Anglers who cast lures for bass and pike need a low-priced baitcasting fishing reel that sits on top of the rod and is held in the palm. They cast hundreds of times a day, with one thumb on the spool. A bar under that thumb must free the spool, and the first part-turn of the crank must connect it again. The reel must lay the line across the spool by itself. The crank is on the right and must not run backward when a fish pulls. Drag is set in fine steps while a fish is on; the cast brake is set from outside. The spool must come out on the bank without tools or loose screws.

The reel is used in fresh water, rain and splash. The maker moulds plastics and makes small metal parts. Its moulding tools take at most four slides, and assembly is by hand with ordinary tools.

| Item | Target or limit |
|---|---|
| Volume | 200,000 a year |
| Line | 180 m of 0.23 mm |
| Retrieve, rated line on the spool | at least 600 mm per crank turn |
| Highest drag, brimful spool | at least 53 N of line pull |
| Hand load on one knob | 100 N |
| Thumb bar | frees the spool at 15 N or less; withstands 50 N |
| Cast brake | at least 5 settings |
| Mass | at most 215 g |
| Width over everything | at most 150 mm |
| Length without the crank | at most 95 mm |
| Height above the rod seat, without the crank | at most 50 mm |
| Rod seat | 20 mm round; takes feet 60–65 long, 12–16 wide, with thin tapered ends |

**Design reasoning**

**What the line asks of the spool**

Wound line takes about a square of its own diameter, so 180 m needs 180,000 × 0.23² = 9.5 cm³. A spool with 33 mm flanges, about 25 mm between them at the rim and an arbor of 18.4 to 21.6 mm holds about 12.8 cm³ when brimful. The rated line fills it to 30.4 mm.

Line must not slip past the rim. The flange runs in a 33.4 mm bore, which leaves 0.2 mm a side, less than the line's 0.23 mm. Only 0.03 mm is left for runout and swelling nylon, so the tolerances have to be worked out. A skirt carries each rim into the bore. The spool is turned from 6061 aluminium, hollowed and drilled with 12 holes, because the lure has to start every gram and the thumb has to stop it.

**Fast retrieve in a low body**

At 30.4 mm, 600 mm per crank turn needs a ratio of at least 6.3. One pair of 71 and 11 teeth gives 6.45, or π × 30.4 × 6.45 = 616 mm. Two stages would add a shaft and width. With normal module 0.5 and a 24° helix, the centres are 22.4 mm apart. Module 0.6 would make that 26.9 mm and the gear 47.4 mm across, too large for the 47 mm inside the gear drum.

The crank axis could lie level with the spool, but the drum would then stand 4 mm above the frame, under the hand. Directly below the spool, the drum would hang 25 mm below the top of the rod seat, among the fingers. I put it 16.4 mm ahead and 15.3 mm below, where the drum hangs 18 mm and stays under the frame's top line.

The main gear is anodised 7075 aluminium and the pinion brass; both are turned and hobbed.

**53 N of drag through a small one-way clutch**

The gear turns freely on the shaft between two carbon-weave washers, 18 × 8.2 mm and 34 × 28 mm. The star nut squeezes them through disc springs. A nested pair of the 16 mm stainless discs lies flat at about 930 N. With an assumed friction of 0.25, the torque is 930 × 0.25 × (15.55 + 6.85) = 5.2 N·m. The large washer alone would give 3.6 N·m, or 37 N of line before losses.

Divided by 6.45 and a 15.2 mm radius, 5.2 N·m is 53 N of line. Friction in teeth, bush and eye, estimated at 13%, resists the line too and brings this to 60 N. On a brimful spool it is 5.2 N·m / 6.45 / 16.5 mm × 1.13 = 55 N.

On the same centres, 72 and 10 teeth would retrieve 688 mm, but a brimful spool would hold only 50 N. More spring force would overload the bought 10 × 14 × 12 roller clutch, rated 5.3 N·m, which stops the crank running back. A larger clutch would thicken the crank boss. So I give up some retrieve for drag.

The discs are stacked 2, 1, 1, 2. The single ones give fine light settings and then lie flat on each other; the pairs cover the top of the range. The star has 30 clicks a turn on a 0.75 mm pitch, so each click moves it 0.025 mm.

**Freeing the spool and catching it again**

Either the spool or the pinion can move to disconnect the drive. Moving the spool would upset its rim gap and brake, so the pinion slides. A slot in its head drives a 1.5 mm cross pin in the spool shaft. It lets go after 1.5 mm and travels 2.05 mm, the yoke's 2.2 mm less 0.15 mm of play, leaving 0.55 mm clear. Before it lets go, it also turns 13° along its helix. A 2 mm slot would run into a pin that stands in its middle, so the slot is 2.8 mm wide. The pinion runs in its own ball bearing and bronze bush, with 0.1 mm between its bore and the spool shaft, so it doesn't rub during a cast. Its teeth, 7.4 mm across, rise into the tension bush. A 7.5 mm bore there would leave them 0.04 mm a side, so it is 8 mm and leaves 0.3 mm.

The thumb bar turns an acetal cam through 28°. Two ramps lift a yoke against two springs. A toggle spring passes dead centre at 6.5°, while the pinion still drives, and carries the cam to its stop.

To return, a pawl on the cam moves into the path of a six-tooth ratchet on the crank shaft. A tooth meets it within 60° of crank and pushes the cam back past dead centre. A hand-reset lever would be simpler, but the brief wants the crank to do it.

**Laying line without slowing the cast**

A worm with crossed grooves moves the line eye 21 mm each way. If the spool drove it, the whole train would turn in every cast. I drive it from the crank through 28 and 20 teeth, so it rests during a cast. The line then leaves at an angle when the eye stands to one side. On the retrieve the eye moves 5 × 1.4 / 6.45 = 1.1 mm per spool turn.

**A brake set from outside**

Friction blocks inside the spool would have to be reached by opening the reel. Six magnets facing the aluminium flange need no contact. Ramps on a palm-side dial move them from 2.9 to 0.7 mm away, with seven notches over 90°. A separate tension knob squeezes the spool shaft between two phenolic pads.

**Frame, covers and their tooling**

A die-cast aluminium frame would be stiffer, but the same walls would weigh twice as much as glass-filled nylon. I choose PA6-GF30 with walls of about 2 mm. Four slides form the two decks, the space under the hood and the space above the foot. Bearing seats, spool bore and peg holes are cut afterwards, since moulded bores would not hold the gear centres.

The gear cover carries the outer ends of pinion and crank shaft, so two pegs 61 mm apart locate it. The palm cover has two captive thumb screws in brass inserts. Both covers are PA6-GF30; the hood is ABS.

**Small parts at 200,000 a year**

Cam, line carriage and level-wind gears are moulded in acetal, and the yoke in PA6-GF30. Ratchet, reset pawl, retainer, pressure plate and click washer are blanked from stainless strip, which asks for webs wider than the sheet is thick. Shafts are turned from 420 stainless and hardened. The worm and the crank nut are turned from 7075 to save weight, and the worm is hard-anodised against the pawl. The 7075 crank arm is blanked, with 92 mm between knob centres. Three 4.8 mm holes a side lighten it; long slots would save more, but leave narrow strips that twist under the knob's load.

Five ball bearings, the roller clutch, disc springs, magnets, ceramic eye, O-ring, clips and screws are bought.

**Order of assembly**

Inserts, link, thumb bar, pinion bearing, toggle spring and cam go into the frame first, then the line guide and hood. The crank shaft follows with its retainer, level-wind gear and ratchet, then the kick pawl, yoke, pinion and springs. The drag stack goes on, and the gear cover closes over it with its bearings already fitted. Tension knob, disc springs, star and crank are added from outside. Spool and palm cover come last. Hand presses, a riveting punch and common tools suffice.

**Check against the brief**

- Line: met, about 12.8 cm³ against 9.5.
- Retrieve: not shown. The sum gives 616 mm against 600, but line that packs a tenth tighter would bring this down to about 600 mm, so it is to be measured. If it falls short, the arbor must be thicker.
- Drag: not shown. The sum above gives 55 N on a brimful spool against 53, and about 60 N with the rated line. Both rest on assumed friction and are to be tested; a shortfall would take stronger discs and, if the torque then exceeds 5.3 N·m, a larger clutch.
- Knob load: to be tested, with the pierced arm and its 7075 nut. The pin sees about 147 MPa at its root, but its riveted neck depends on the flange bearing hard on the arm.
- Thumb bar: 5 to 8 N is estimated with greased ramps; to be tested. At 50 N the link's stop carries 50 × 28 / 24 = 58 N, about 26 MPa on one wall; the rest of the bar is to be tested. Spring fatigue and ramp wear over hundreds of casts a day have to be worked out.
- Brake: met, seven settings against five.
- Mass: not shown, estimated at 213 g against 215. A worm and crank nut of brass would add (0.64 + 0.28 cm³) × 5.8 g/cm³ = 5.3 g and an arm without holes 0.8 g, which makes 219 g. The second pawl will take about 1 g of the 2 g in hand. If the scales show more, the covers must be lightened. The worm's wear is to be tested.
- Width: met, 136 mm from dial to knob ends against 150.
- Length: met, 82 mm from foot to hood against 95.
- Height: met, about 44 mm against 50.
- Rod seat: met, with a foot 64.8 × 15.2 mm against 65 × 16 at most, thinned to 1 mm at its ends.
- Volume: the processes suit it; cost is not worked out, and has to be before release.
- Spool removal: met, with no tool and no loose screw.

The weak spots are at full drag. The pinion's small brass teeth carry 5.2 N·m / 19.4 mm = 268 N, and the roller clutch has 2% in hand. The teeth's fatigue has to be worked out; if brass is too weak, the pinion must be steel. A star forced on past flat discs overloads both. The crank could then whip back into the fingers, so a second pawl must catch the ratchet when the clutch slips. Forward cranking has to hold it clear, since the teeth's steep fronts, which push the reset pawl, would jam on it; its room and steeper backs for the teeth have to be worked out. Backed right off, the drag still holds an estimated 3.7 N. The line trails in the eye and is laid over an estimated 18 mm, so it may heap toward the middle; if it does, the worm needs a longer stroke and the carriage less width. If the ramps run dry, the thumb bar can hang halfway, so a toggle spring that carries it through has to be found. Only the tension knob is sealed, so splash reaches the gears; corrosion is to be tested, and the covers sealed if it shows.

The second pawl is not in the model that follows yet. The reel is not released before it has this pawl and has been weighed and tried with the rated line, with a brimful spool and with the star forced on.

design.py (build123d, millimetres) builds the pieces and their assembly, and ends with product, the parts list, where each made piece names the folder of its shop programs. Its other words: bodies: what moves as one, the first standing still; joins: how the copies of a body hold; joints: a tree, each at 0 in the pose drawn; stops: copies that meet at the end of a range; couples: gears, screws, belts and cables; followers: pushed along until they touch; springs: their two ends; order: each copy with the way it comes from, and how far; show: about six seconds of the product at work; stands: false if it is held, hung or bolted down; mounted: what a wall, door or bench holds; pushed: stays until it is moved on; bends: pressed aside as the other moves; yearly: how many are made in a year; spec: the ratings, loads, sizes and flows of such a product; lead: screwed in along its way. Part 1 of 3:

FILE: design.py
"""Low-profile baitcasting reel, right-hand, 6.45:1.

Pieces are drawn as seen from the crank's side: X forward, Y up, Z along the spool's axis from the spool's middle.
"""
from functools import cache
from itertools import accumulate
from math import acos, asin, atan, atan2, copysign, cos, degrees, dist, hypot, pi, radians, sin, tan

from build123d import *


def polar(radius, angle, about=(0, 0)):
    return about[0] + radius * cos(radians(angle)), about[1] + radius * sin(radians(angle))


DRAFT = 0.6
WALL = 1.8
LIFT = 46  # spool axis above the lowest knob
PILOT, CLEAR, BOSS_D, HEAD_ROOM = 1.6, 2.2, 4.6, 4.3  # for the 2 mm tapping screws
FINE, TAP_DRILL = 0.75, 0.7  # pitch of the fine threads, and what their drills are smaller

# Gearing
MODULE, HELIX, MAIN_TEETH, PINION_TEETH, SHIFT, BACKLASH = 0.5, 24, 71, 11, 0.4, 0.05  # the right-handed pinion pulls itself onto its pin
CROSS_MODULE = MODULE / cos(radians(HELIX))
MAIN_LEAD, PINION_LEAD = (pi * MODULE * teeth / sin(radians(HELIX)) for teeth in (-MAIN_TEETH, PINION_TEETH))
CRANK_WAY = -43  # from the spool's axis to the crank's
MESH = CRANK_WAY + 180
CRANK = polar(CROSS_MODULE * (MAIN_TEETH + PINION_TEETH) / 2, CRANK_WAY)
WIND_MODULE, WIND_TEETH, WORM_TEETH, WIND_BACKLASH, WORM_WAY = 0.6, 28, 20, 0.08, 35
WORM = polar(WIND_MODULE * (WIND_TEETH + WORM_TEETH) / 2, WORM_WAY, CRANK)
CRANK_POSE, STAR_POSE, KNOB_POSES = -31, 70, (95, 25)

# Frame
OUTLINE = [(-29.6, 0), (-25.7, 11.5), (-14.5, 18.3), (0, 21.3), (12, 21.2), (24, 17.8), (33, 10.5), (38.3, 1), (39.4, -6),
           (35.5, -14.5), (24, -19.3), (0, -20.5), (-18, -19.5), (-26.8, -13)]  # heights
NOSE = 8  # its foremost point
PAD_IN, WALL_IN, DECK, SIDE = 12.7, 15.1, 17.3, 20.3  # spool surround, wall inside and outside, rim
BELLY, UNDER_BRIDGE = -20, Plane.XZ.offset(-13.5).rotated((0, 0, DRAFT))
WINDOW_CORNER, WINDOW_FRONT, BEVEL = 14, 21.3, (3.7, 1.3)
SPOOL_BORE, PAD_R, PAD_TOE = 33.4, 19, 23
GEARBOX = [((0, 0), 11), ((-12.5, -25), 6.5), (CRANK, 25.4)]  # circles that its outline wraps
REAR_BAR = [(-21, -15), (-21.2, -11), (-26, -11.3), (-26, -14.5)]
FOOT_ENDS, FOOT_MIDDLE, FOOT_W, FOOT_T, FOOT_TIP = (-31.5, 33.5), 13, 15.2, 2.8, 1  # for a reel seat of size 16 or 17, 20 across
ROD_R, ROD_Y = 10, -32.5  # hollow of the foot
WEB, WEB_W, WEB_T = [(5, -24.2), (16, -18)], 10, 4.4  # from the foot up to the walls
REAR_SCREW, BOSS_TOP, SCREW_SEAT = (-18, 12.9), SIDE + 0.8, 23  # heights
GEAR_SCREWS = [polar(22.7, a, CRANK) for a in (-50, -130)]
PALM_SCREWS, PALM_SEAT = [(-18.8, -14), (17.5, -15.3)], 26.8  # captive thumb screws: the spool comes out without a tool
PALM_SCREW, INSERT = (2.5, 9.5, 3.5, 8, 2.5), (3.5, 4)  # thread, length, length of the thread, head and its height; brass insert
DOWELS, DOWEL_D, DOWEL_L = [(-4, 17), GEAR_SCREWS[0]], 3.5, 2.5  # pegs of the gear cover, in holes reamed with the bearing seats

# Hood, in its own frame: X across, Y forward, Z square to the lattice
HOOD_TILT, HOOD_T, HOOD_PEAK = 20, 3, (14, 25.3)
HOOD_FALL = (0.0105, 0.0225)  # of its parabolic top, in the middle and at the frame's side
HOOD_EDGE = [[(0, 20.8), (11, 19.8), (SIDE, 17.2)], [(SIDE, 17.2), (SIDE, 33)], [(SIDE, 33), (23.3, 39)],
             [(23.3, 39), (17, 44), (9, 47.6), (0, 49.8)]]
HOOD_WINDOWS = [  # each: its edge on top, and its edge at the foot of the bevel
    ([[(0, 28.8), (10, 26), (18.6, 21.5)], [(18.6, 21.5), (18.3, 28), (15.8, 35), (9, 40.3), (0, 43.2)]],
     [[(0, 29.3), (9, 26.9), (15.8, 23.8)], [(15.8, 23.8), (15.6, 28.5), (13.3, 33), (7.5, 36.7), (0, 38.3)]]),
    ([[(0, 44), (10, 40.9), (19.4, 33.5)], [(19.4, 33.5), (18.2, 39.5), (15, 43.7), (8.5, 46.8), (0, 48.9)]],
     [[(0, 44.4), (8, 42.3), (15.2, 38.3)], [(15.2, 38.3), (13.8, 41), (11.5, 43.2), (6.5, 44.8), (0, 45.4)]])]
STRUTS, STRUT_W, STRUT_DROP = [((0, 46.6), (4.4, 42.8)), ((10.3, 44.4), (6.4, 42.5))], 2.2, 0.7
HOOD_SCREW, HOOD_SCREW_D, TAB_T, TAB_W = (27.5, 6), 1.6, 1.3, 5.4
HOOD_PLANE = Plane((0, 0, 0), x_dir=(0, 0, 1), z_dir=(*polar(1, 90 - HOOD_TILT), 0))

# Covers
CREASE = [2.6, 3.6, 6, 7.7, 7.2, 2.4, 2.4, 3.6, 4, 3.4, 4, 6, 5, 3.5]  # width of the rim's facet at each point of the outline
DOME_AT, DOME_R, DOME_TOP = (3, -3), 58, 34.1
GROOVE_DEPTH, RECESS_FOOT = 0.5, [(30.5, 10.8), (16, 14.2), (-2, 14.2)]  # the long wedge on each cover: its lower edge in X and Y,
RECESS_LEDGE = [(35, 23.9), (24, 24), (17, 26.3), (10, 28.4), (-3, 29.6)]  # and its upper one in X and Z
GILLS = [([(30, -3), (25, -1.7), (20.5, -1)], 2.6), ([(32, 3), (25.5, 5.5), (18.5, 7.2)], 2.6)]
GEARBOX_TOP, GEARBOX_EDGE = 36.7, (2.8, 2)
CONE_D, CONE_TOP, NECK_D, NECK_TOP = (33, 24.4), 43.8, 19.4, 48.3
CRESCENTS, CRESCENT_AT, CRESCENT_SLOPES, KNOB_RELIEF_D = 6, 14.6, (10, 43), 17.4  # each: a steep facet, and a flatter cone at its foot
DIAL_BOSS_D, DIAL_BOSS_TOP, DIAL_SEAT = 27, 34, 32.6

# Spool and its shaft
FLANGE_D, FLANGE_IN, FLANGE_OUT, ARBOR_END, ARBOR_D, ARBOR_FILLET = 33, 12.6, 13.5, 10, (18.4, 21.6), 1.6
BAND, BAND_GROOVE, SPOOL_HOLE_D, SPOOL_HOLE_AT, SPOOL_HOLES, SPOOL_POSE = 1.3, (0.7, 0.2), 5.3, 6, 6, 33
HUB, HOLLOW_D, SKIRT = 3, (16, 19.6), (31.2, 14.6)  # the skirt carries each rim on into the frame's bore
SHAFT_D, KNURL_D, JOURNAL_D, SHAFT_ENDS, SHAFT_STEPS = 4.5, 4.6, 3, (-20.2, 45), (-14.7, 17.3)
SHAFT_COLLAR = (5.5, 2)  # the spool is pressed home against it
PIN_D, PIN_L, PIN_AT = 1.5, 8, 15.5
PAD_D, PAD_T = 6, 1  # thrust pads
BEARINGS = {"spool": (3, 5.2, 10, 4), "inner": (5, 6.9, 11, 4), "outer": (10, 11.8, 15, 4),
            "pinion": (8, 9.2, 12, 3.5)}  # bore, inner ring, outside, width

# Tension knob
BUSH_D, BUSH_BORE, BUSH_IN, BUSH_END = 10.8, 8, 32.5, 44.6  # the lifted pinion's teeth enter the bore
BUSH_THREAD, BUSH_THREAD_TO, BUSH_NOSE_D = 13, 43.3, 11.8
BUSH_NECK, PINION_BUSH_Z = (9.4, 35.2), (34.4, 40.2)  # the neck that keys it in the cover; the pinion's bronze bush
O_RING, O_GROOVE, O_BORE = (12, 1), (38.1, 39.6), (13.6, 40.1)
TENSION_D, TENSION_END_D, TENSION_FROM, TENSION_KNURL_TO, TENSION_TO = 16.1, 14.2, 37.8, 45.8, 47.3
TENSION_RIBS, TENSION_RIB_DEPTH, TENSION_THREAD_TO, TENSION_FLOOR = 60, 0.25, 44.5, 45.7

# Drive and drag; sizes. The star presses the discs flat before its hub reaches the gear cover.
DRIVE_D, DRIVE_FLATS, COLLAR_D, COLLAR_FLATS, KEY_PLAY = 8, 6, 10.5, 8.5, 0.1
INNER_BEARING_AT, COLLAR_AT, SHOULDER = SIDE - BEARINGS["inner"][3], 21.3, 23.7
RETAINER_T, RETAINER_SCREW, RETAINER_WAY = 0.76, 12.3, 84
RATCHET_T, RATCHET_R, RATCHET_ROOT, RATCHET_TEETH, RATCHET_PHASE = 1.52, 12, 9.6, 6, 46
WASHER_T, SMALL_WASHER, LARGE_WASHER, PLATE_T = 1, (18, 8.2), (34, 28), 1.52
MAIN_W, MAIN_WEB, MAIN_RECESS = 5.5, 2, LARGE_WASHER[0] + 0.4
MAIN_AT = SHOULDER + RATCHET_T + WASHER_T
SLEEVE_D, SLEEVE_AT, SLEEVE_END = 10, MAIN_AT + MAIN_WEB + WASHER_T + PLATE_T, 48.9
CLUTCH_D, CLUTCH_L, CLUTCH_AT, HOUSING_D = 14, 12, 32.2, 17  # drawn-cup roller clutch HF1012
CLICK_T, CLICKS, SHIM = 0.38, 30, (14, 8.1, 0.5)  # DIN 988, its bore at the middle of D12
DISC, DISC_SQUEEZE = (16, 8.2, 0.6, 1.05), 0.16  # DIN 2093 B16: outside, inside, thickness, free height; squeeze at each rim
DISC_PACKS = (2, 1, 1, 2)  # nested discs, each pack facing the next: the single ones give fine light settings and then lie flat on each other, the pairs the top of the range
DISC_AT = SLEEVE_END + CLICK_T
PACK_Z = list(accumulate([DISC[3] + DISC[2] * (count - 1) - DISC_SQUEEZE for count in DISC_PACKS], initial=DISC_AT - DISC_SQUEEZE))
STAR_NUT_AT, STAR_NUT = PACK_Z[-1] + SHIM[2], (13, 4)

# Star and crank
STAR_R, STAR_ARMS, STAR_HUB_D, STAR_BORE, STAR_FROM, STAR_BACK, STAR_TO = 27, 5, 23.4, 21, 45.4, 54.2, 59.5
STAR_FACE = [(10.2, STAR_TO), (10.6, 57.5), (14.5, 57.5), (16.5, 58.8), (STAR_R + 1, 57.2)]
STAR_HOLLOW = (7, 2, 2)  # in the back of each arm: long, wide, deep
ARM_AT, ARM_T, ARM_R, ARM_W, ARM_END_D = 60.2, 2.66, 46, (14, 8.6), 10.6
ARM_HOLE_D, ARM_HOLES = 4.8, (19, 27, 35)  # they lighten each half of the arm
TIP_D, TIP_FLATS, TIP_END = 7, 4, 66.9
ARM_OUT = ARM_AT + ARM_T
NUT_AF, NUT_HEX, NUT_CROWN_D, NUT_H, NUT_THREAD, NUT_HOLE = 10, 3.8, 9, 6.8, 4.8, 6
LOCK_T, LOCK_R, LOCK_SCREW = 0.46, 7.8, 11.2
KNOB_D, KNOB_L, KNOB_GAP, KNOB_COLLAR_D, KNOB_SCOOP = 13.8, 37, 0.3, 8.5, 1.5
KNOB_BEARING, KNOB_LAND, KNOB_HOLLOW, PLUG_D, PLUG_L = 25, 5, 7.4, 8.6, 3  # it runs on a land at each end of its pin
KNOB_PIN_D, KNOB_FLANGE, RIVET_D, PLUG_SQUEEZE = (5, 4), (7, 0.8), 4, 0.4
KNOB_WASHER, KNOB_TAP = (6, 2.7, 0.5), (2.5, 4.5, 6)  # ISO 7089; thread, its depth, the drill's
KNOB_PIN_L, RIVET_HEAD = KNOB_GAP + KNOB_BEARING + 0.1, (4.8, 0.6)

# Clutch; apart from the thumb bar. Ramps, posts, cam boss, gears and worm are greased.
THUMB_WAY, THUMB_TRAVEL, CLUTCH_LIFT, RAMP_FROM, RAMP_TURN = 165, 28, 2.2, 4, 21
THUMB_FRONT, THUMB_TIP, THUMB_W, THUMB_H, THUMB_WALL = 21.6, 31, 28.6, (5.5, 4.6), 1.4
THUMB_TABS, THUMB_TAB, THUMB_SCREW = (1.7, 11.8), (1.5, 1.3), -4.5
LINK_T, LINK_AT, LINK_D, LINK_W, LINK_REACH, LINK_BEND, LINK_PEG = 1.21, DECK + 0.1, 25.4, 7, 24.2, 1.9, (3.4, 16.8)
CAM_BOSS_D, CAM_D, CAM_AT, CAM_TOP, RAMP_R, RAMP_AT, LOBE_TOP = 21, 28, LINK_AT + LINK_T, SIDE - 0.2, 11.9, 21, 21.2
CAM_PLATE_T, POST_D, POST_AT, POST_TOP = 0.61, 3.2, 8.3, 34.5
PINION_HEAD_D, PINION_NECK_D, PINION_FLANGE_D = BEARINGS["pinion"][0] - 0.03, 4.5, 8.8  # the flange takes the teeth's thrust to the bearing
PINION_Z = (PIN_AT - PIN_D / 2, SIDE + 0.4, MAIN_AT, 31.9, 38)  # face, neck, teeth, journal, end
PINION_BORE, PINION_SLOT, PINION_SOCKET, PIN_ROOM = 3.2, (2.8, 16.7), 17.8, 10.6  # it runs in its own bearings, clear of the spool's shaft
YOKE_AT, YOKE_TOP, YOKE_ARM = 22.2, PINION_Z[2] - 0.15, 2.4
YOKE_SPRING = dict(wire=0.3, outer=4.1, active_coils=7, free_length=10.5, fitted_length=round(BUSH_IN - YOKE_TOP, 1))
# The toggle's dead centre comes while the pinion still drives; from there the spring carries the cam up the ramps to its stop.
HOOK_R, HOOK_WAY, ANCHOR_R, DEAD_CENTRE, ANCHOR_TOP, HOOK_HOLE = 19.5, 235, 26.5, 6.5, 21.5, 1.5
HOOK, ANCHOR = polar(HOOK_R, HOOK_WAY), polar(ANCHOR_R, HOOK_WAY + DEAD_CENTRE)
TOGGLE_WIRE, TOGGLE_R, TOGGLE_LEG, TOGGLE_TURNS = 1.1, 3.1, 8.3, 4.5
# The kick pawl lies on a lug of the cam and enters the ratchet in the last 5 degrees. A tooth drives it back along the guide, past dead centre.
KICK_PIVOT_R, KICK_PIVOT_WAY, KICK_WAY, KICK_SWING, KICK_T, KICK_AT = 18, 224, -52, 27, 1.21, SHOULDER + 0.15
KICK_PIVOT, KICK_PIN_D, KICK_POST_D, KICK_EYE_D, LUG_D = polar(KICK_PIVOT_R, KICK_PIVOT_WAY), 4, 6, 6.8, 4.4
KICK_L, KICK_TAIL, KICK_EDGE = 18.8, 8.5, -1.2  # nose, tail and inner edge, from the pivot
LUG = polar(LUG_D / 2 + KICK_EDGE, KICK_WAY + 90, polar(-KICK_TAIL, KICK_WAY, KICK_PIVOT))
GUIDE, GUIDE_W = [(1.6, -18.4), (2.3, -16.5)], 3
KICK_WIRE, KICK_COIL_R, KICK_LEGS = 0.5, 3.5, (7, 4)  # the pawl's spring

# Level wind
TUBE_D, TUBE_BORE, TUBE_SLOT, TUBE_L = 7.3, 5.7, 4.5, 2 * DECK - 0.1
WORM_D, WORM_HALF, WORM_JOURNAL, WORM_ENDS, WORM_KNURL_FROM = 5.4, 14, 3.5, (-20.2, SHOULDER - 0.6), 19.8
LEAD, WORM_TURNS, EASE, WORM_GROOVE = 5, 4, (90, 2), (1.3, 1)  # ease: angle and lead at each end of a stroke
STROKE, CARRIAGE_AT = LEAD * WORM_TURNS + 2 * EASE[0] * EASE[1] / 360, 1.8
BUSH_FLANGE_D, FLANGE_T, CLIP, CLIP_AT = 13.4, 1, (6, 2.3, 0.6), 18.4  # the flanges trap tube and rod; an E-clip DIN 6799 each side
CARRIAGE_W, CARRIAGE_FACE, EYE_Y, EYE = 9.4, 6.3, 11, (6.6, 3, 2.2)  # eye: outside, bore, length
EYE_AT, EYE_LIP = CARRIAGE_FACE - EYE[2] - 0.4, 6  # the carriage is moulded round the eye, its lips clear of the line
EYE_CHAMFER = (0.7, 1.4)  # across and along the eye, where the carriage passes under the hood
ROD_ON_CARRIAGE, ROD_D = (-2.9, 6.2), 2
GUIDE_ROD = (WORM[0] + ROD_ON_CARRIAGE[0], WORM[1] + ROD_ON_CARRIAGE[1])
PAWL_D, PAWL_BLADE, PAWL_Z, PAWL_ANGLE = 4.2, (1.1, 0.1), (1.1, 2.85, 9.8), 20  # blade: thickness in the middle and at its horns
CAP_THREAD, CAP_PITCH, CAP_MOUTH, CAP_THREAD_L, CAP_L = 7, 0.5, (7.5, 1.2), 3, 6.6  # short, so that cap and pawl come out under the hood
PAWL_PAD_AT, CAP_TAP, CAP_SLOT = PAWL_Z[2] + 0.15, CAP_THREAD_L + 1.6 * CAP_PITCH, (1, 0.9)
CAP_DEPTH = PAWL_PAD_AT + PAD_T - CARRIAGE_FACE

# Magnetic brake, as distances to the left of the spool's middle; apart from the dial
CARRIER_FROM, CARRIER_FLOOR, SPIGOT_TO, CARRIER_TO, EAR_Z = 15.3, 17.5, 18, 26.5, (21.5, 23)
CARRIER_SCREWS = [polar(20.3, a) for a in (20, 165)]
MAGNET, MAGNETS, MAGNET_R, MAGNET_POST_D, MAGNET_FACE = (4, 2), 6, 11.7, 6, 16.4
HOLDER_Z, NUB_R, DIAL_TURN, DIAL_RISE, DIAL_CLICK = (25.5, 27), 8.2, 90, 2.2, 15
DIAL_D, DIAL_FLANGE_D, DIAL_BACK, DIAL_TOP = 18.4, 22, 31, 35.3
DIAL_STEM, DIAL_HOLLOW = (8.6, 5.8), (16, 32.8)  # the stem stands on the carrier when the dial is pressed; hollows beside the finger bar
NUB_AT, CARRIER_BOSS_TOP = DIAL_BACK - 1.2, PAD_T - SHAFT_ENDS[0] + 1.3
BRAKE_SPRING = dict(wire=0.7, outer=15.4, active_coils=3, free_length=16, fitted_length=HOLDER_Z[0] - CARRIER_FLOOR)


# ---------------------------------------------------------------- features

def boss(d, z0, z1, at=((0, 0),), draft=0, mode=Mode.ADD):
    """Round bosses from z0 to z1, narrowing toward z1 by the draft."""
    length = abs(z1 - z0)
    seats = [Plane((*point, z0), z_dir=(0, 0, z1 - z0)) for point in at]
    add([Solid.make_cone(d / 2, d / 2 - length * tan(radians(draft)), length, seat) if draft
         else Solid.make_cylinder(d / 2, length, seat) for seat in seats], mode=mode)


def bore(d, z0, z1, at=((0, 0),), draft=0):
    boss(d, z0, z1, at, draft, Mode.SUBTRACT)


def turned(profile):
    """A piece of revolution from (diameter, z) corners."""
    with BuildPart() as piece:
        with BuildSketch(Plane.XZ):
            Polygon(*[(d / 2, z) for d, z in profile], align=None)
        revolve(axis=Axis.Z)
    return piece.part


def ring(outside, inside, height):
    return turned([(inside, 0), (outside, 0), (outside, height), (inside, height)])


def plate(outline, thickness):
    with BuildPart() as piece:
        extrude(outline.face(), thickness, dir=(0, 0, 1))
    return piece.part


def two_flats(d, flats, play=KEY_PLAY):
    with BuildSketch() as hole:
        Circle((d + play) / 2)
        Rectangle(2 * d, flats + play, mode=Mode.INTERSECT)
    return hole.sketch


def wrap(circles):
    """The outline of a band round circles, given anticlockwise as (centre, radius)."""
    pairs = list(zip(circles, circles[1:] + circles[:1]))
    ways = [degrees(atan2(b[1] - a[1], b[0] - a[0]) - acos((r - s) / dist(a, b))) for (a, r), (b, s) in pairs]
    with BuildSketch() as band:
        with BuildLine():
            for ((a, r), (b, s)), before, way in zip(pairs, ways[-1:] + ways, ways):
                CenterArc(a, r, before, (way - before) % 360)
                Line(polar(r, way, a), polar(s, way, b))
        make_face()
    return band.sketch


def sector(r0, r1, start, end):
    with BuildSketch() as area:
        with BuildLine():
            inner, outer = (CenterArc((0, 0), r, start, end - start) for r in (r0, r1))
            Line(inner @ 0, outer @ 0)
            Line(inner @ 1, outer @ 1)
        make_face()
    return area.sketch


def ramp(r0, r1, start, end, base, rise):
    """A helical wedge that rises from the base between two angles."""
    steps = [k / 4 for k in range(5)]
    return Solid.make_loft([Wire.make_polygon([(*polar(r, start + (end - start) * t), z) for r, z in
                                               ((r0, base - 0.3), (r1, base - 0.3), (r1, base + rise * t), (r0, base + rise * t))]) for t in steps])


def gear_outline(module, teeth, shift=0, backlash=BACKLASH, helix=0):
    """Involute teeth of 20 degrees, one of them on +X."""
    slant = cos(radians(helix))
    pressure, pitch = atan(tan(radians(20)) / slant), module * teeth / 2 / slant
    base, tip, root = pitch * cos(pressure), pitch + module * (1 + shift), pitch - module * (1.25 - shift)

    def half(r):
        angle = acos(min(1, base / r))
        return degrees((pi / 2 + 2 * shift * tan(radians(20)) - backlash / module) / teeth + tan(pressure) - pressure - tan(angle) + angle)

    edges = []
    for middle in (360 * k / teeth for k in range(teeth)):
        up, down = ([polar(r, middle + side * half(r)) for r in (root, (root + tip) / 2, tip)] for side in (-1, 1))
        edges += [Edge.make_three_point_arc(*up), Edge.make_line(up[2], down[2]), Edge.make_three_point_arc(*down[::-1]),
                  Edge.make_line(down[0], polar(root, middle + 360 / teeth - half(root)))]
    return Face(Wire(edges))

def helical_teeth(teeth, shift, lead, width):
    return Solid.extrude_linear_with_rotation(gear_outline(MODULE, teeth, shift, helix=HELIX), (0, 0, 0), (0, 0, width), 360 * width / lead)


# ---------------------------------------------------------------- body

def outline_wire(insets, heights):
    """The side outline, each of its points drawn in by its inset and lifted to its height."""
    points = []
    for k, (point, inset, z) in enumerate(zip(OUTLINE, insets, heights)):
        before, after = (Vector(OUTLINE[(k + step) % len(OUTLINE)]) - Vector(point) for step in (-1, 1))
        way = (after.normalized() - before.normalized()).normalized()
        points.append(Vector(*point, z) + Vector(way.Y, -way.X) * inset)
    run = [0, *accumulate(map(dist, OUTLINE, OUTLINE[1:] + OUTLINE[:1]))]
    return Wire([Edge.make_spline((points + points[:1])[half], [(0, way, 0), (0, -way, 0)], parameters=run[half], scale=False)
                 for half, way in ((slice(NOSE + 1), 1), (slice(NOSE, None), -1))])


def body_prism(inset, z0, z1):
    return Solid.extrude(Face(outline_wire([inset] * len(OUTLINE), [z0] * len(OUTLINE))), (0, 0, z1 - z0))


def gearbox_outline(inset=0):
    return wrap([(centre, radius - inset) for centre, radius in GEARBOX])


def lean(x, y):
    return tan(radians(DRAFT)) * (abs(x) + abs(y - BELLY))

def gap(half):
    """The room between the frame's walls: it widens to the front, the rear, the top and the bottom."""
    return Solid.make_loft([Wire.make_polygon([(x, y, side * (half + lean(x, y)))
                                               for side in (1, -1) for x in (-50 * side, 0, 50 * side)]) for y in (-50, BELLY, 30)], ruled=True)


@cache
def dome(inset):
    """The body of a side cover, or the room inside it: a rim facet, a sloping band and a spherical side."""
    count, start = len(OUTLINE), SIDE - bool(inset)
    crease = [SIDE + width - 0.35 * inset for width in CREASE]
    with BuildPart() as body:
        add(Solid.make_loft([outline_wire([inset] * count, [start] * count),
                             outline_wire([inset + 0.1 * width for width in CREASE], crease),
                             outline_wire([inset + 0.1 * width + 0.6 * (DOME_TOP + 1 - z) for width, z in zip(CREASE, crease)], [DOME_TOP + 1] * count)], ruled=True))
        with Locations((*DOME_AT, DOME_TOP - DOME_R)):
            Sphere(DOME_R - inset, rotation=(0, 90, 0), mode=Mode.INTERSECT)
    return body.part


def grooves(slots=()):
    with BuildPart() as skin:
        with BuildSketch(Plane.XY.offset(SIDE + 2)):
            with BuildLine():
                foot = ThreePointArc(*RECESS_FOOT)
                Polyline(foot @ 0, foot @ 0 + (3, 12), foot @ 1 + (3, 12), foot @ 1)
            make_face()
            for points, width in slots:
                SlotArc(Edge.make_three_point_arc(*points), width)
        extrude(amount=15, dir=(0, 0, 1))
        with BuildSketch(Plane.XZ.offset(-9.5)):
            with BuildLine():
                Spline(*RECESS_LEDGE[1:])
                Polyline(*RECESS_LEDGE[1::-1], (RECESS_LEDGE[0][0], SIDE), (RECESS_LEDGE[-1][0], SIDE), RECESS_LEDGE[-1])
            make_face()
        extrude(amount=20, dir=(0, 1, 0), mode=Mode.SUBTRACT)
        add(dome(GROOVE_DEPTH), mode=Mode.SUBTRACT)
    return skin.part


def hood_top(x, y):
    out = abs(x) / SIDE
    return HOOD_PEAK[1] - (HOOD_FALL[0] + (HOOD_FALL[1] - HOOD_FALL[0]) * (0.45 * out + 0.55 * out ** 2)) * (y - HOOD_PEAK[0]) ** 2


def hood_under(x, y):
    return hood_top(x if abs(x) < SIDE else SIDE - 0.6, y) - HOOD_T


def hood_mound(height, stations, ruled=False):
    """All that lies below the hood's top or underside."""
    sections = []
    for x in stations:
        curve = [(x, y, height(x, y)) for y in (HOOD_PEAK[0] - 4, 22, 34, 46, 54)]
        sections.append(Wire([Edge.make_spline(curve, parameters=[p[1] for p in curve]),
                              *Wire.make_polygon([curve[-1], (x, 54, -30), (x, curve[0][1], -30), curve[0]], close=False).edges()]))
    half = Solid.make_loft(sections, ruled)
    return half.fuse(half.mirror(Plane.YZ))


@cache
def below_hood():
    return hood_mound(hood_under, (0, 7, 14, SIDE - 0.3, 26), ruled=True)


def both_sides(curves, height):
    """A closed wire from the curves of its right half."""
    return Wire([Edge.make_spline([(side * x, y, height(x, y)) for x, y in curve], parameters=list(range(len(curve))))
                 for side in (1, -1) for curve in curves])


def hood_prism():
    return Solid.extrude(Face(both_sides(HOOD_EDGE, lambda x, y: -5)), (0, 0, 40))


@cache
def hood_seat():
    """The room that the hood takes out of frame and covers."""
    return HOOD_PLANE.location * hood_prism().cut(below_hood())


def make_hood():
    with BuildPart() as hood:
        add(hood_mound(hood_top, (0, 8, 16, 25)))
        drafted = [[(0.992 * x, 33 + 0.992 * (y - 33)) for x, y in curve] for curve in HOOD_EDGE]
        add(Solid.make_loft([both_sides(HOOD_EDGE, lambda x, y: -5), both_sides(HOOD_EDGE, lambda x, y: hood_under(x, y) - 1),
                             both_sides(drafted, lambda x, y: hood_top(x, y) + 3)], ruled=True), mode=Mode.INTERSECT)
        for top, foot in HOOD_WINDOWS:
            add(Solid.make_loft([both_sides(foot, lambda x, y: -5), both_sides(foot, lambda x, y: hood_top(x, y) - HOOD_T + 0.7),
                                 both_sides(top, lambda x, y: hood_top(x, y) + 0.2), both_sides(top, lambda x, y: 35)], ruled=True), mode=Mode.SUBTRACT)
        for ends in STRUTS:
            start, end = (Vector(x, y, hood_top(x, y) - STRUT_DROP) for x, y in ends)
            along = end - start
            with BuildPart(mode=Mode.PRIVATE) as strut:
                with BuildSketch():
                    SlotCenterPoint((Vector(ends[0]) + Vector(ends[1])) / 2, ends[1], STRUT_W)
                extrude(amount=HOOD_PEAK[1])
                split(bisect_by=Plane(start, z_dir=along.cross(Vector(-along.Y, along.X))), keep=Keep.BOTTOM)
                fillet(strut.faces().sort_by(Axis.Z)[-1].edges(), 0.3 * STRUT_W)
            add([strut.part, strut.part.mirror(Plane.YZ)])
        _, y, z = HOOD_PLANE.to_local_coords(Vector(HOOD_SCREW))
        with BuildPart(mode=Mode.SUBTRACT):
            add(below_hood())
            with BuildSketch(Plane.XY.offset(z - TAB_W / 2)):  # two tabs stay, under the covers
                with Locations(*[(side * (SIDE - 0.1 - TAB_T / 2), y) for side in (1, -1)]):
                    Rectangle(TAB_T - 0.06, TAB_W)
            extrude(amount=12, taper=-DRAFT, mode=Mode.SUBTRACT)
        with Locations((0, y, z)):
            Cylinder(HOOD_SCREW_D / 2 + 0.1, 3 * SIDE, rotation=(0, 90, 0), mode=Mode.SUBTRACT)
    return hood.part


def make_foot():
    rear, front = FOOT_ENDS
    with BuildPart() as foot:
        with BuildSketch():
            Polygon(*[(x, ROD_Y + ROD_R + t) for x, t in ((rear, 0), (front, 0), (front, FOOT_TIP), (FOOT_MIDDLE, FOOT_T), (-FOOT_MIDDLE, FOOT_T), (rear, FOOT_TIP))], align=None)
        revolve(axis=Axis((0, ROD_Y, 0), (1, 0, 0)))
        with BuildSketch(Plane.XZ.offset(-ROD_Y - 5)):
            with BuildLine():
                toe = FOOT_W / 2 - 0.25
                for x, way in ((rear, -1), (front, 1)):
                    ThreePointArc((x - way * 1.6, -toe), (x - way * 0.1, 0), (x - way * 1.6, toe))
                    Polyline((x - way * 1.6, way * toe), *[(k * way * FOOT_MIDDLE, way * FOOT_W / 2) for k in (1, -1)], (rear + front - x + way * 1.6, way * toe))
            make_face()
        extrude(amount=12, dir=(0, 1, 0), mode=Mode.INTERSECT)
        for x in (FOOT_MIDDLE - WEB_W / 2 - 0.1, WEB_W / 2 + 0.1 - FOOT_MIDDLE):
            web = Solid.make_loft([Wire.make_polygon([(x + end * (WEB_W / 2 - 0.15 * abs(k)), y + end * k * WEB_T / 2, z) for end in (1, -1) for k in (-1, 0, 1)]) for z, y in WEB])
            add([web, web.mirror(Plane.XY)])
        with Locations((0, ROD_Y, 0)):
            Cylinder(ROD_R, 2 * FOOT_MIDDLE, rotation=(0, 90, 0), mode=Mode.SUBTRACT)
    return foot.part


def link_slot():
    """The arc in which the link's tongue runs; its ends stop the thumb bar."""
    inner, outer = LINK_REACH - LINK_T - LINK_BEND, LINK_REACH + 0.5
    with BuildSketch() as slot:
        add(sector(inner, outer, THUMB_WAY, THUMB_WAY + THUMB_TRAVEL))
        with PolarLocations((inner + outer) / 2, 2, THUMB_WAY, 2 * THUMB_TRAVEL):
            Rectangle(outer - inner + 1, LINK_W + 0.04)
        add(sector(inner, outer, 90, 270), mode=Mode.INTERSECT)
    return slot.sketch


POSTS = [polar(POST_AT, CRANK_WAY + a) for a in (90, -90)]
CAM_SCREWS = [polar(POST_AT, CRANK_WAY + a) for a in (0, 180)]
RETAINER_SCREWS = [polar(r, RETAINER_WAY, CRANK) for r in (RETAINER_SCREW, -RETAINER_SCREW)]


def window_bevel():
    """The bevel round the spool's window: along one rim, across the bridge and back along the other."""
    top, (wide, deep), sections = outline_wire([0] * len(OUTLINE), [0] * len(OUTLINE)).edges().sort_by(Axis.Y)[-1], BEVEL, []
    edge = WALL_IN + 0.5
    path = [(-28, edge, 0, 0.2), (-24, edge, 0, 0.6), (-15, edge, 0, 0.9), (-5, edge, 0, 1), (5, edge, 0, 1), (WINDOW_CORNER - 1, edge, 0, 1),
            (WINDOW_FRONT - 2.4, edge - 2.3, 45, 1), (WINDOW_FRONT - 0.4, 7, 85, 1), (WINDOW_FRONT, 0, 90, 1)]
    for x, z, turn, size in path + [(x, -z, 180 - turn, size) for x, z, turn, size in path[-2::-1]]:
        point = max(top.find_intersection_points(Axis((x, 0, 0), (0, 1, 0))), key=lambda p: p.Y)
        along = top.tangent_at(point)
        out, up = Vector(0, 0, cos(radians(turn))) + along * sin(radians(turn)), Vector(-along.Y, along.X)
        sections.append(Wire.make_polygon([point + Vector(0, 0, z) + out * a + up * b for a, b in (
            (wide * size + 0.5, deep * 0.5 / wide), (-1, -deep * (size + 1 / wide)), (-1, 2))]))
    return Solid.make_loft(sections)


def make_frame(stock=0):
    """With stock, as it leaves the mould: the seats of spool, pinion, drive shaft and gear cover are cut afterwards."""
    with BuildPart() as frame:
        add(body_prism(0, -SIDE, SIDE))
        extrude(gearbox_outline().moved(Pos(Z=WALL_IN - 1)), SIDE - WALL_IN + 1, dir=(0, 0, 1))
        with BuildPart(mode=Mode.SUBTRACT):  # the room between the walls
            add(gap(WALL_IN))
            with BuildSketch(UNDER_BRIDGE):  # the bridge stays
                with BuildLine():
                    edge = Spline((WINDOW_CORNER, WALL_IN + 0.7), (WINDOW_FRONT - 2.4, WALL_IN - 1.8), (WINDOW_FRONT - 0.4, 7), (WINDOW_FRONT, 0),
                                  (WINDOW_FRONT - 0.4, -7), (WINDOW_FRONT - 2.4, 1.8 - WALL_IN), (WINDOW_CORNER, -WALL_IN - 0.7))
                    Polyline(edge @ 0, (WINDOW_CORNER, SIDE), (32, SIDE), (32, -SIDE), (WINDOW_CORNER, -SIDE), edge @ 1)
                make_face()
            extrude(amount=12, dir=(0.03, 1, 0), mode=Mode.SUBTRACT)
        with BuildPart():  # spool surrounds, rear bar
            extrude(wrap([((0, 0), PAD_R), ((2.5 - PAD_R, BELLY - 3), 3), ((PAD_TOE - 3, BELLY - 3), 3)]), DECK - 1, both=True)
            add(gap(PAD_IN), mode=Mode.SUBTRACT)
            with BuildSketch() as bar:
                Polygon(*REAR_BAR, align=None)
                fillet(bar.vertices().sort_by(Axis.Y)[1:], 1.2)
            extrude(amount=DECK - 1, both=True)
            add(body_prism(0.3, -SIDE, SIDE), mode=Mode.INTERSECT)
        add(make_foot())
        add(window_bevel(), mode=Mode.SUBTRACT)
        add([body_prism(WALL, DECK, SIDE + 1), body_prism(WALL, -DECK, -SIDE - 1)], mode=Mode.SUBTRACT)
        extrude(gearbox_outline(WALL).moved(Pos(Z=DECK)), SIDE, dir=(0, 0, 1), mode=Mode.SUBTRACT)
        add(HOOD_PLANE.location * hood_prism() & Solid.make_box(60, 60, 2 * WALL_IN + 1, Plane((0, 0, -WALL_IN - 0.5))) & gap(WALL_IN), mode=Mode.SUBTRACT)
        add(hood_seat(), mode=Mode.SUBTRACT)
        with BuildSketch(Plane.XY.offset(DECK), Plane.XY.offset(-SIDE)):  # the rims end square under the hood
            with Locations((38, 2.5)):
                Rectangle(12, 10)
        extrude(amount=SIDE - DECK, mode=Mode.SUBTRACT)
        # gear side
        boss(CAM_BOSS_D, DECK, SIDE)
        boss(BEARINGS["inner"][2] + 2 * WALL, DECK, SIDE, [CRANK])
        boss(BOSS_D, DECK, SIDE, RETAINER_SCREWS)
        boss(BOSS_D, DECK, BOSS_TOP, [REAR_SCREW])
        boss(DOWEL_D + 2.1, DECK, SIDE, [*GEAR_SCREWS, DOWELS[0]])
        boss(POST_D, SIDE, POST_TOP, POSTS, DRAFT)
        boss(BOSS_D, DECK, ANCHOR_TOP, [ANCHOR], DRAFT)
        bore(HOOK_HOLE, ANCHOR_TOP, DECK + 1, [ANCHOR])
        extrude(wrap([(end, GUIDE_W / 2 + 0.08) for end in GUIDE]).moved(Pos(Z=DECK)), SHOULDER + RATCHET_T - DECK, dir=(0, 0, 1), taper=DRAFT)
        bore(BEARINGS["pinion"][2] - stock, SIDE, SIDE - BEARINGS["pinion"][3])
        bore(PIN_ROOM, SIDE, 0)
        bore(BEARINGS["inner"][2] - stock, SIDE, INNER_BEARING_AT, [CRANK])
        bore(7.6, SIDE, PAD_IN + 1.5, [CRANK])
        bore(PILOT, BOSS_TOP, WALL_IN + 1.3, [REAR_SCREW])
        bore(PILOT, SIDE, WALL_IN - 0.3, CAM_SCREWS + RETAINER_SCREWS)
        bore(CLEAR, SIDE, WALL_IN - 1, GEAR_SCREWS)
        bore(DOWEL_D - stock, SIDE, SIDE - DOWEL_L - 0.2, DOWELS)
        bore(DOWEL_D - 0.4, SIDE, SIDE - DOWEL_L - 0.8, DOWELS)
        # palm side
        boss(INSERT[0] + 3, -DECK, -SIDE, PALM_SCREWS)
        boss(INSERT[0] + 2.4, -SIDE, -BOSS_TOP, PALM_SCREWS)
        bore(INSERT[0], -BOSS_TOP, INSERT[1] + 0.7 - BOSS_TOP, PALM_SCREWS)
        bore(SPOOL_BORE - stock / 2, -DECK, WALL_IN + 0.2, draft=DRAFT * bool(stock))
        # through both walls
        for side in (1, -1):
            boss(BOSS_D, side * DECK, side * (SIDE - TAB_T - 0.1), [HOOD_SCREW])
        bore(HOOD_SCREW_D - 0.3, -SIDE, SIDE, [HOOD_SCREW])
        bore(ROD_D + 0.2, -SIDE, SIDE, [GUIDE_ROD])
        with BuildSketch():
            add(link_slot())
            with Locations(WORM):
                Circle(TUBE_D / 2 + 0.05)
                with Locations((TUBE_D / 2 + 0.35, 0)):  # a key in the tube's slot
                    Rectangle(2, TUBE_SLOT - 0.2, mode=Mode.SUBTRACT)
        extrude(amount=SIDE, both=True, mode=Mode.SUBTRACT)
    return frame.part


def make_palm_cover(hole=PALM_SCREW[0]):
    """Its screws are run through a short thread, which keeps them in it."""
    head_d = PALM_SCREW[3]
    with BuildPart() as cover:
        add(dome(0))
        boss(DIAL_BOSS_D + 0.3, DIAL_BOSS_TOP - 6, DIAL_BOSS_TOP, draft=3)
        add(dome(WALL), mode=Mode.SUBTRACT)
        add(grooves(GILLS), mode=Mode.SUBTRACT)
        bore(DIAL_FLANGE_D + 1.4, DIAL_SEAT - 5, DIAL_SEAT, draft=3)
        bore(DIAL_D + 0.3, SIDE, DIAL_TOP)
        add([dome(WALL / 2) & Solid.make_cylinder(head_d / 2 + 1.7, 15, Plane((*point, PALM_SEAT - WALL))) for point in PALM_SCREWS])
        boss(INSERT[0] + 2, PALM_SEAT - WALL, BOSS_TOP, PALM_SCREWS, DRAFT)
        bore(INSERT[0] + 2.7, SIDE, BOSS_TOP, PALM_SCREWS)
        bore(head_d + 1.2, DOME_TOP, PALM_SEAT, PALM_SCREWS, DRAFT)
        bore(PALM_SCREW[0] + 0.4, BOSS_TOP, PALM_SEAT - WALL, PALM_SCREWS, DRAFT)
        bore(hole, BOSS_TOP, PALM_SEAT, PALM_SCREWS)
        add([dome(WALL / 2) & Solid.make_cone(BOSS_D / 2, BOSS_D / 2 + 0.2, 12, Plane((*point, EAR_Z[1]))) for point in CARRIER_SCREWS])
        bore(PILOT, EAR_Z[1], EAR_Z[1] + 5, CARRIER_SCREWS)
        add(hood_seat(), mode=Mode.SUBTRACT)
    return cover.part.mirror(Plane.XY)


def gearbox(inset):
    """The drum over the main gear with its cone, or the room inside them."""
    with BuildPart() as box:
        start = SIDE - bool(inset)
        extrude(gearbox_outline(inset).moved(Pos(Z=start)), GEARBOX_TOP - inset - start, dir=(0, 0, 1), taper=1.5)
        top = box.faces().sort_by(Axis.Z)[-1]
        chamfer(top.edges(), *[width - inset / 2 for width in GEARBOX_EDGE], reference=top)
        if not inset:
            fillet(box.faces().sort_by(Axis.Z)[-1].edges(), 1)
        with Locations(CRANK):
            add(turned([(0, GEARBOX_TOP - inset), (CONE_D[0] - 3.2 * inset, GEARBOX_TOP - inset), (CONE_D[1] - 1.6 * inset, CONE_TOP - inset), (0, CONE_TOP - inset)]))
    return box.part

def make_gear_cover():
    with BuildPart() as cover:
        add(dome(0))
        add(grooves(), mode=Mode.SUBTRACT)
        with BuildPart():
            add(gearbox(0))
            with BuildPart(mode=Mode.SUBTRACT):  # crescents in the cone, and room for the tension knob
                for angle in (MESH + 360 * k / CRESCENTS for k in range(1, CRESCENTS)):
                    with Locations(Pos(*polar(CRESCENT_AT, angle, CRANK), GEARBOX_TOP) * Rot(Z=angle) * Rot(Y=-CRESCENT_SLOPES[0])):
                        Box(4, 16, 12, align=(Align.MIN, Align.CENTER, Align.CENTER))
                boss(CONE_D[0] + 0.1, GEARBOX_TOP, CONE_TOP, [CRANK], CRESCENT_SLOPES[1], Mode.SUBTRACT)
                boss(KNOB_RELIEF_D + 0.3, CONE_TOP + 1, GEARBOX_TOP - 1, draft=1)
                split(bisect_by=Plane.XY.offset(GEARBOX_TOP))
        add([dome(WALL), gearbox(WALL).cut(Solid.make_cylinder(KNOB_RELIEF_D / 2 + WALL, 10, Plane.XY.offset(GEARBOX_TOP - WALL)))], mode=Mode.SUBTRACT)
        boss(NECK_D + 0.1, CONE_TOP, NECK_TOP, [CRANK], DRAFT)
        boss(NECK_D + 0.1, CONE_TOP - 1, CLUTCH_AT, [CRANK], DRAFT)
        bore(HOUSING_D, CLUTCH_AT, NECK_TOP, [CRANK])  # moulded round the clutch housing and the tension bush
        boss(BUSH_D + 3.2, GEARBOX_TOP - 1, BUSH_IN)
        add([gearbox(WALL / 2) & Solid.make_cylinder(YOKE_SPRING["outer"] / 2 + 0.8, 5, Plane((*post, BUSH_IN))) for post in POSTS])  # seats of the yoke springs
        bore(POST_D + 0.1, BUSH_IN, POST_TOP + 0.3, POSTS, DRAFT)
        bore(BUSH_D, BUSH_IN, BUSH_NECK[1])
        bore(BUSH_NECK[0], BUSH_IN, GEARBOX_TOP)
        add(dome(WALL / 2) & Solid.make_cylinder(HEAD_ROOM / 2 + 1.2, 15, Plane((*REAR_SCREW, SIDE))))  # sunk seat of the rear screw
        bore(BOSS_D + 0.4, SIDE, BOSS_TOP, [REAR_SCREW])
        bore(CLEAR, SIDE, DOME_TOP, [REAR_SCREW])
        bore(HEAD_ROOM + 0.25, DOME_TOP, SCREW_SEAT, [REAR_SCREW], DRAFT)
        for room, point in ((dome, DOWELS[0]), *[(gearbox, point) for point in GEAR_SCREWS]):
            add(room(WALL / 2) & Solid.make_cone(BOSS_D / 2 - 0.15, BOSS_D / 2 + 0.15, GEARBOX_TOP - SIDE, Plane((*point, SIDE))))
        with BuildPart() as dowels:
            boss(DOWEL_D - 0.02, SIDE, SIDE - DOWEL_L, DOWELS, DRAFT)
            chamfer(dowels.edges().group_by(Axis.Z)[0], 0.4)
            with BuildSketch(Plane((*DOWELS[1], SIDE), x_dir=Vector(DOWELS[1]) - Vector(DOWELS[0]), z_dir=(0, 0, 1))):  # the far one only sets the angle
                with GridLocations(DOWEL_D + 0.6, 0, 2, 1):
                    Rectangle(1, DOWEL_D)
            extrude(amount=-DOWEL_L, mode=Mode.SUBTRACT)
        bore(PILOT, SIDE - DOWEL_L, SIDE + 6.5, GEAR_SCREWS)
        keeper = polar(KICK_PIVOT_R + 1.5, KICK_PIVOT_WAY + THUMB_TRAVEL / 2)  # keeps the kick pawl on its pin
        add(gearbox(WALL / 2) & Solid.make_cone(1.9, 2.1, 12, Plane((*keeper, KICK_AT + KICK_T + 0.3))))
        add(hood_seat(), mode=Mode.SUBTRACT)
    return cover.part

# ---------------------------------------------------------------- spool

SPOOL_HOLLOW = [(SHAFT_D, HUB), (HOLLOW_D[0], HUB), (HOLLOW_D[1], ARBOR_END + 1), (HOLLOW_D[1] + 1.6, FLANGE_OUT)]


def spool_bed():
    """Where the line lies, from rim to rim: X along the axis, Y the radius."""
    half = [(BAND + 0.5, ARBOR_D[0] / 2), (ARBOR_END + 0.8, ARBOR_D[1] / 2), (FLANGE_IN, FLANGE_D / 2)]
    with BuildLine() as bed:
        FilletPolyline(*[(-z, r) for z, r in half[::-1]], *half, radius=ARBOR_FILLET)
    return bed.wire()


def make_spool():
    with BuildPart() as spool:
        with BuildSketch(Plane.ZX):
            with BuildLine():
                add(spool_bed())
                half = [(z, d / 2) for d, z in (*SPOOL_HOLLOW, (SKIRT[0], FLANGE_OUT), SKIRT, (FLANGE_D, SKIRT[1]), (FLANGE_D, FLANGE_IN))]
                Polyline(*[(-z, r) for z, r in half[::-1]], *half)
            make_face()
            with Locations((BAND, ARBOR_D[0] / 2), (-BAND, ARBOR_D[0] / 2)):
                Rectangle(BAND_GROOVE[0], 2 * BAND_GROOVE[1], mode=Mode.SUBTRACT)
        revolve(axis=Axis.Z)
        with Locations((0, 0, SPOOL_HOLE_AT), (0, 0, -SPOOL_HOLE_AT)), PolarLocations(ARBOR_D[0] / 2, SPOOL_HOLES):
            Cylinder(SPOOL_HOLE_D / 2, 6, rotation=(0, 90, 0), mode=Mode.SUBTRACT)
    return spool.part


def spool_shaft_profile():
    (left, right), (a, b), (collar_d, collar), fit = SHAFT_ENDS, SHAFT_STEPS, SHAFT_COLLAR, JOURNAL_D - 0.01
    return [(0, left), (fit - 0.8, left), (fit, left + 0.4), (fit, a), (SHAFT_D, a + 2), (SHAFT_D, -HUB - collar), (collar_d, -HUB - collar), (collar_d, -HUB),
            (KNURL_D, -HUB), (KNURL_D, HUB - 1), (SHAFT_D, HUB - 1), (SHAFT_D, b - 0.2), (SHAFT_D - 0.4, b), (fit, b), (fit, right - 0.4), (fit - 0.8, right), (0, right)]


def make_spool_shaft():
    with BuildPart() as shaft:
        add(turned(spool_shaft_profile()))
        with Locations((0, 0, PIN_AT)):
            Cylinder(PIN_D / 2, PIN_L, rotation=(0, 90, 0), mode=Mode.SUBTRACT)
    return shaft.part


def make_thrust_pad():
    with BuildPart() as pad:
        boss(PAD_D, 0, PAD_T)
    return pad.part


def tension_bush_profile():
    """Outside from the inner end outward, then inside back: the seats of the spool's bearing and the pinion's bush, with a lip between."""
    (_, _, seat, width), (neck_d, neck), lip = BEARINGS["spool"], BUSH_NECK, BUSH_BORE - 1
    floor = BUSH_END - width
    return [(BUSH_D, BUSH_IN), (BUSH_D, neck), (neck_d, neck), (neck_d, GEARBOX_TOP), (BUSH_THREAD, GEARBOX_TOP), (BUSH_THREAD, O_GROOVE[0]),
            (O_RING[0], O_GROOVE[0]), (O_RING[0], O_GROOVE[1]), (BUSH_THREAD, O_GROOVE[1]), (BUSH_THREAD, BUSH_THREAD_TO - 0.6), (BUSH_NOSE_D, BUSH_THREAD_TO),
            (BUSH_NOSE_D, BUSH_END), (seat + 0.4, BUSH_END), (seat - 0.01, BUSH_END - 0.3), (seat - 0.01, floor), (lip, floor), (lip, PINION_BUSH_Z[1]),
            (BUSH_BORE, PINION_BUSH_Z[1]), (BUSH_BORE, BUSH_IN + 0.4), (BUSH_BORE + 0.4, BUSH_IN)]


def make_tension_bush():
    return turned(tension_bush_profile())


def make_pinion_bush(hole=PINION_NECK_D + 0.03):
    (start, end), outside = PINION_BUSH_Z, BUSH_BORE + 0.03
    return turned([(PINION_NECK_D + 1.2, start), (outside, start), (outside, end), (hole, end), (hole, start + 0.4), (PINION_NECK_D + 0.4, start + 0.4)])


RIBBED = [polar(TENSION_D / 2 - TENSION_RIB_DEPTH * (k % 3 == 0), 120 * k / TENSION_RIBS) for k in range(3 * TENSION_RIBS)]


def make_tension_knob():
    with BuildPart() as knob:
        with BuildSketch(Plane.XY.offset(TENSION_FROM)):
            Polygon(*RIBBED, align=None)
        extrude(amount=TENSION_KNURL_TO - TENSION_FROM)
        boss(TENSION_END_D, TENSION_KNURL_TO, TENSION_TO)
        chamfer(knob.faces().sort_by(Axis.Z)[-1].edges(), 0.6)
        bore(O_BORE[0], TENSION_FROM, O_BORE[1])
        bore(O_BORE[0] + 0.5, TENSION_FROM, TENSION_FROM + 0.5, draft=30)  # leads the O-ring in
        bore(BUSH_THREAD, TENSION_FROM, TENSION_THREAD_TO)
        bore(BUSH_THREAD - TAP_DRILL, TENSION_FROM, TENSION_FLOOR)
        bore(PAD_D + 0.1, TENSION_FROM, SHAFT_ENDS[1] + PAD_T)
    return knob.part


# ---------------------------------------------------------------- drive and drag

FLATS = [(COLLAR_FLATS, COLLAR_AT - 0.5), (DRIVE_FLATS, SHOULDER), (TIP_FLATS, ARM_AT)]  # across, and where each pair starts
SHAFT_TAP = (3, 7, 9)  # thread, its depth, the drill's


def drive_shaft_profile():
    bore_d, ring_d, _, _ = BEARINGS["inner"]
    start, fit = INNER_BEARING_AT + 0.1, DRIVE_D - 0.02
    return [(0, start), (bore_d - 0.4, start), (bore_d, start + 0.2), (bore_d, SIDE), (ring_d - 0.3, SIDE), (ring_d - 0.3, COLLAR_AT), (COLLAR_D, COLLAR_AT),
            (COLLAR_D, SHOULDER), (fit, SHOULDER), (fit, ARM_AT), (TIP_D, ARM_AT), (TIP_D, TIP_END - 0.5), (TIP_D - 1, TIP_END), (0, TIP_END)]


def make_drive_shaft():
    with BuildPart() as shaft:
        add(turned(drive_shaft_profile()))
        for across, start in FLATS:
            with BuildSketch(Plane.XY.offset(start)):
                with Locations((0, across / 2 + 2), (0, -across / 2 - 2)):
                    Rectangle(COLLAR_D, 4)
            extrude(amount=TIP_END - start, mode=Mode.SUBTRACT)
        bore(SHAFT_TAP[0], INNER_BEARING_AT, INNER_BEARING_AT + SHAFT_TAP[1])
        bore(SHAFT_TAP[0] - 0.5, INNER_BEARING_AT, INNER_BEARING_AT + SHAFT_TAP[2])
    return shaft.part


def make_retainer():
    with BuildSketch() as outline:
        for end in (RETAINER_SCREW, -RETAINER_SCREW):
            add(wrap([((0, 0), 7), ((end, 0), 2.7)]))
            with Locations((end, 0)):
                Circle(CLEAR / 2, mode=Mode.SUBTRACT)
        Circle(4.5, mode=Mode.SUBTRACT)
    return plate(outline.sketch, RETAINER_T)


def make_wind_gear():
    with BuildPart() as gear:
        with BuildSketch():
            add(gear_outline(WIND_MODULE, WIND_TEETH, backlash=WIND_BACKLASH))
            add(two_flats(COLLAR_D, COLLAR_FLATS), mode=Mode.SUBTRACT)
        extrude(amount=SHOULDER - COLLAR_AT - 0.1)
    return gear.part


def make_ratchet():
    with BuildSketch() as outline:
        Polygon(*[polar(r, RATCHET_PHASE + 360 * k / RATCHET_TEETH + a) for k in range(RATCHET_TEETH)
                  for r, a in ((RATCHET_ROOT, 2), (RATCHET_R, 0), (RATCHET_R, 10), (RATCHET_ROOT, 24), (RATCHET_ROOT, 44))], align=None)
        fillet(outline.vertices(), 0.5)
        add(two_flats(DRIVE_D, DRIVE_FLATS), mode=Mode.SUBTRACT)
    return plate(outline.sketch, RATCHET_T)


def make_small_drag_washer():
    return ring(*SMALL_WASHER, WASHER_T)


def make_large_drag_washer():
    return ring(*LARGE_WASHER, WASHER_T)


def make_main_gear():
    with BuildPart() as gear:
        add(helical_teeth(MAIN_TEETH, -SHIFT, MAIN_LEAD, MAIN_W))
        bore(MAIN_RECESS, MAIN_W, MAIN_WEB)
        bore(DRIVE_D + 0.03, 0, MAIN_W)
    return gear.part


def make_pressure_plate():
    with BuildSketch() as outline:
        Circle(LARGE_WASHER[0] / 2)
        add(two_flats(DRIVE_D, DRIVE_FLATS), mode=Mode.SUBTRACT)
    return plate(outline.sketch, PLATE_T)


def make_sleeve():
    with BuildPart() as sleeve:
        boss(SLEEVE_D - 0.01, 0, SLEEVE_END - SLEEVE_AT)
        chamfer(sleeve.faces().sort_by(Axis.Z)[-1].edges(), 0.2)
        extrude(two_flats(DRIVE_D, DRIVE_FLATS), SLEEVE_END - SLEEVE_AT, mode=Mode.SUBTRACT)
    return sleeve.part


def clutch_housing_profile():
    _, _, seat, width = BEARINGS["outer"]
    return [(HOUSING_D, CLUTCH_AT), (HOUSING_D, NECK_TOP), (seat - 0.01, NECK_TOP), (seat - 0.01, NECK_TOP - width),
            (CLUTCH_D - 0.03, NECK_TOP - width), (CLUTCH_D - 0.03, CLUTCH_AT)]


def make_clutch_housing():
    return turned(clutch_housing_profile())  # knurled outside


def make_click_washer():
    with BuildSketch() as outline:
        Circle(SHIM[0] / 2)
        add(sector(6, 9.4, -220, -195))
        add(sector(8.5, 9.4, -220, 5))  # the spring arm; each rib of the star pushes its nose 0.3 inward
        with Locations((STAR_BORE / 2 - 1.05, 0)):
            Circle(0.85)
        add(two_flats(DRIVE_D, DRIVE_FLATS), mode=Mode.SUBTRACT)
    return plate(outline.sketch, CLICK_T)


def star_hollows(margin):
    with BuildSketch(Plane.XY.offset(STAR_BACK)) as slots:
        with PolarLocations((STAR_HUB_D / 2 + STAR_R) / 2, STAR_ARMS):
            SlotCenterToCenter(STAR_HOLLOW[0], STAR_HOLLOW[1] + margin)
    return slots.sketch
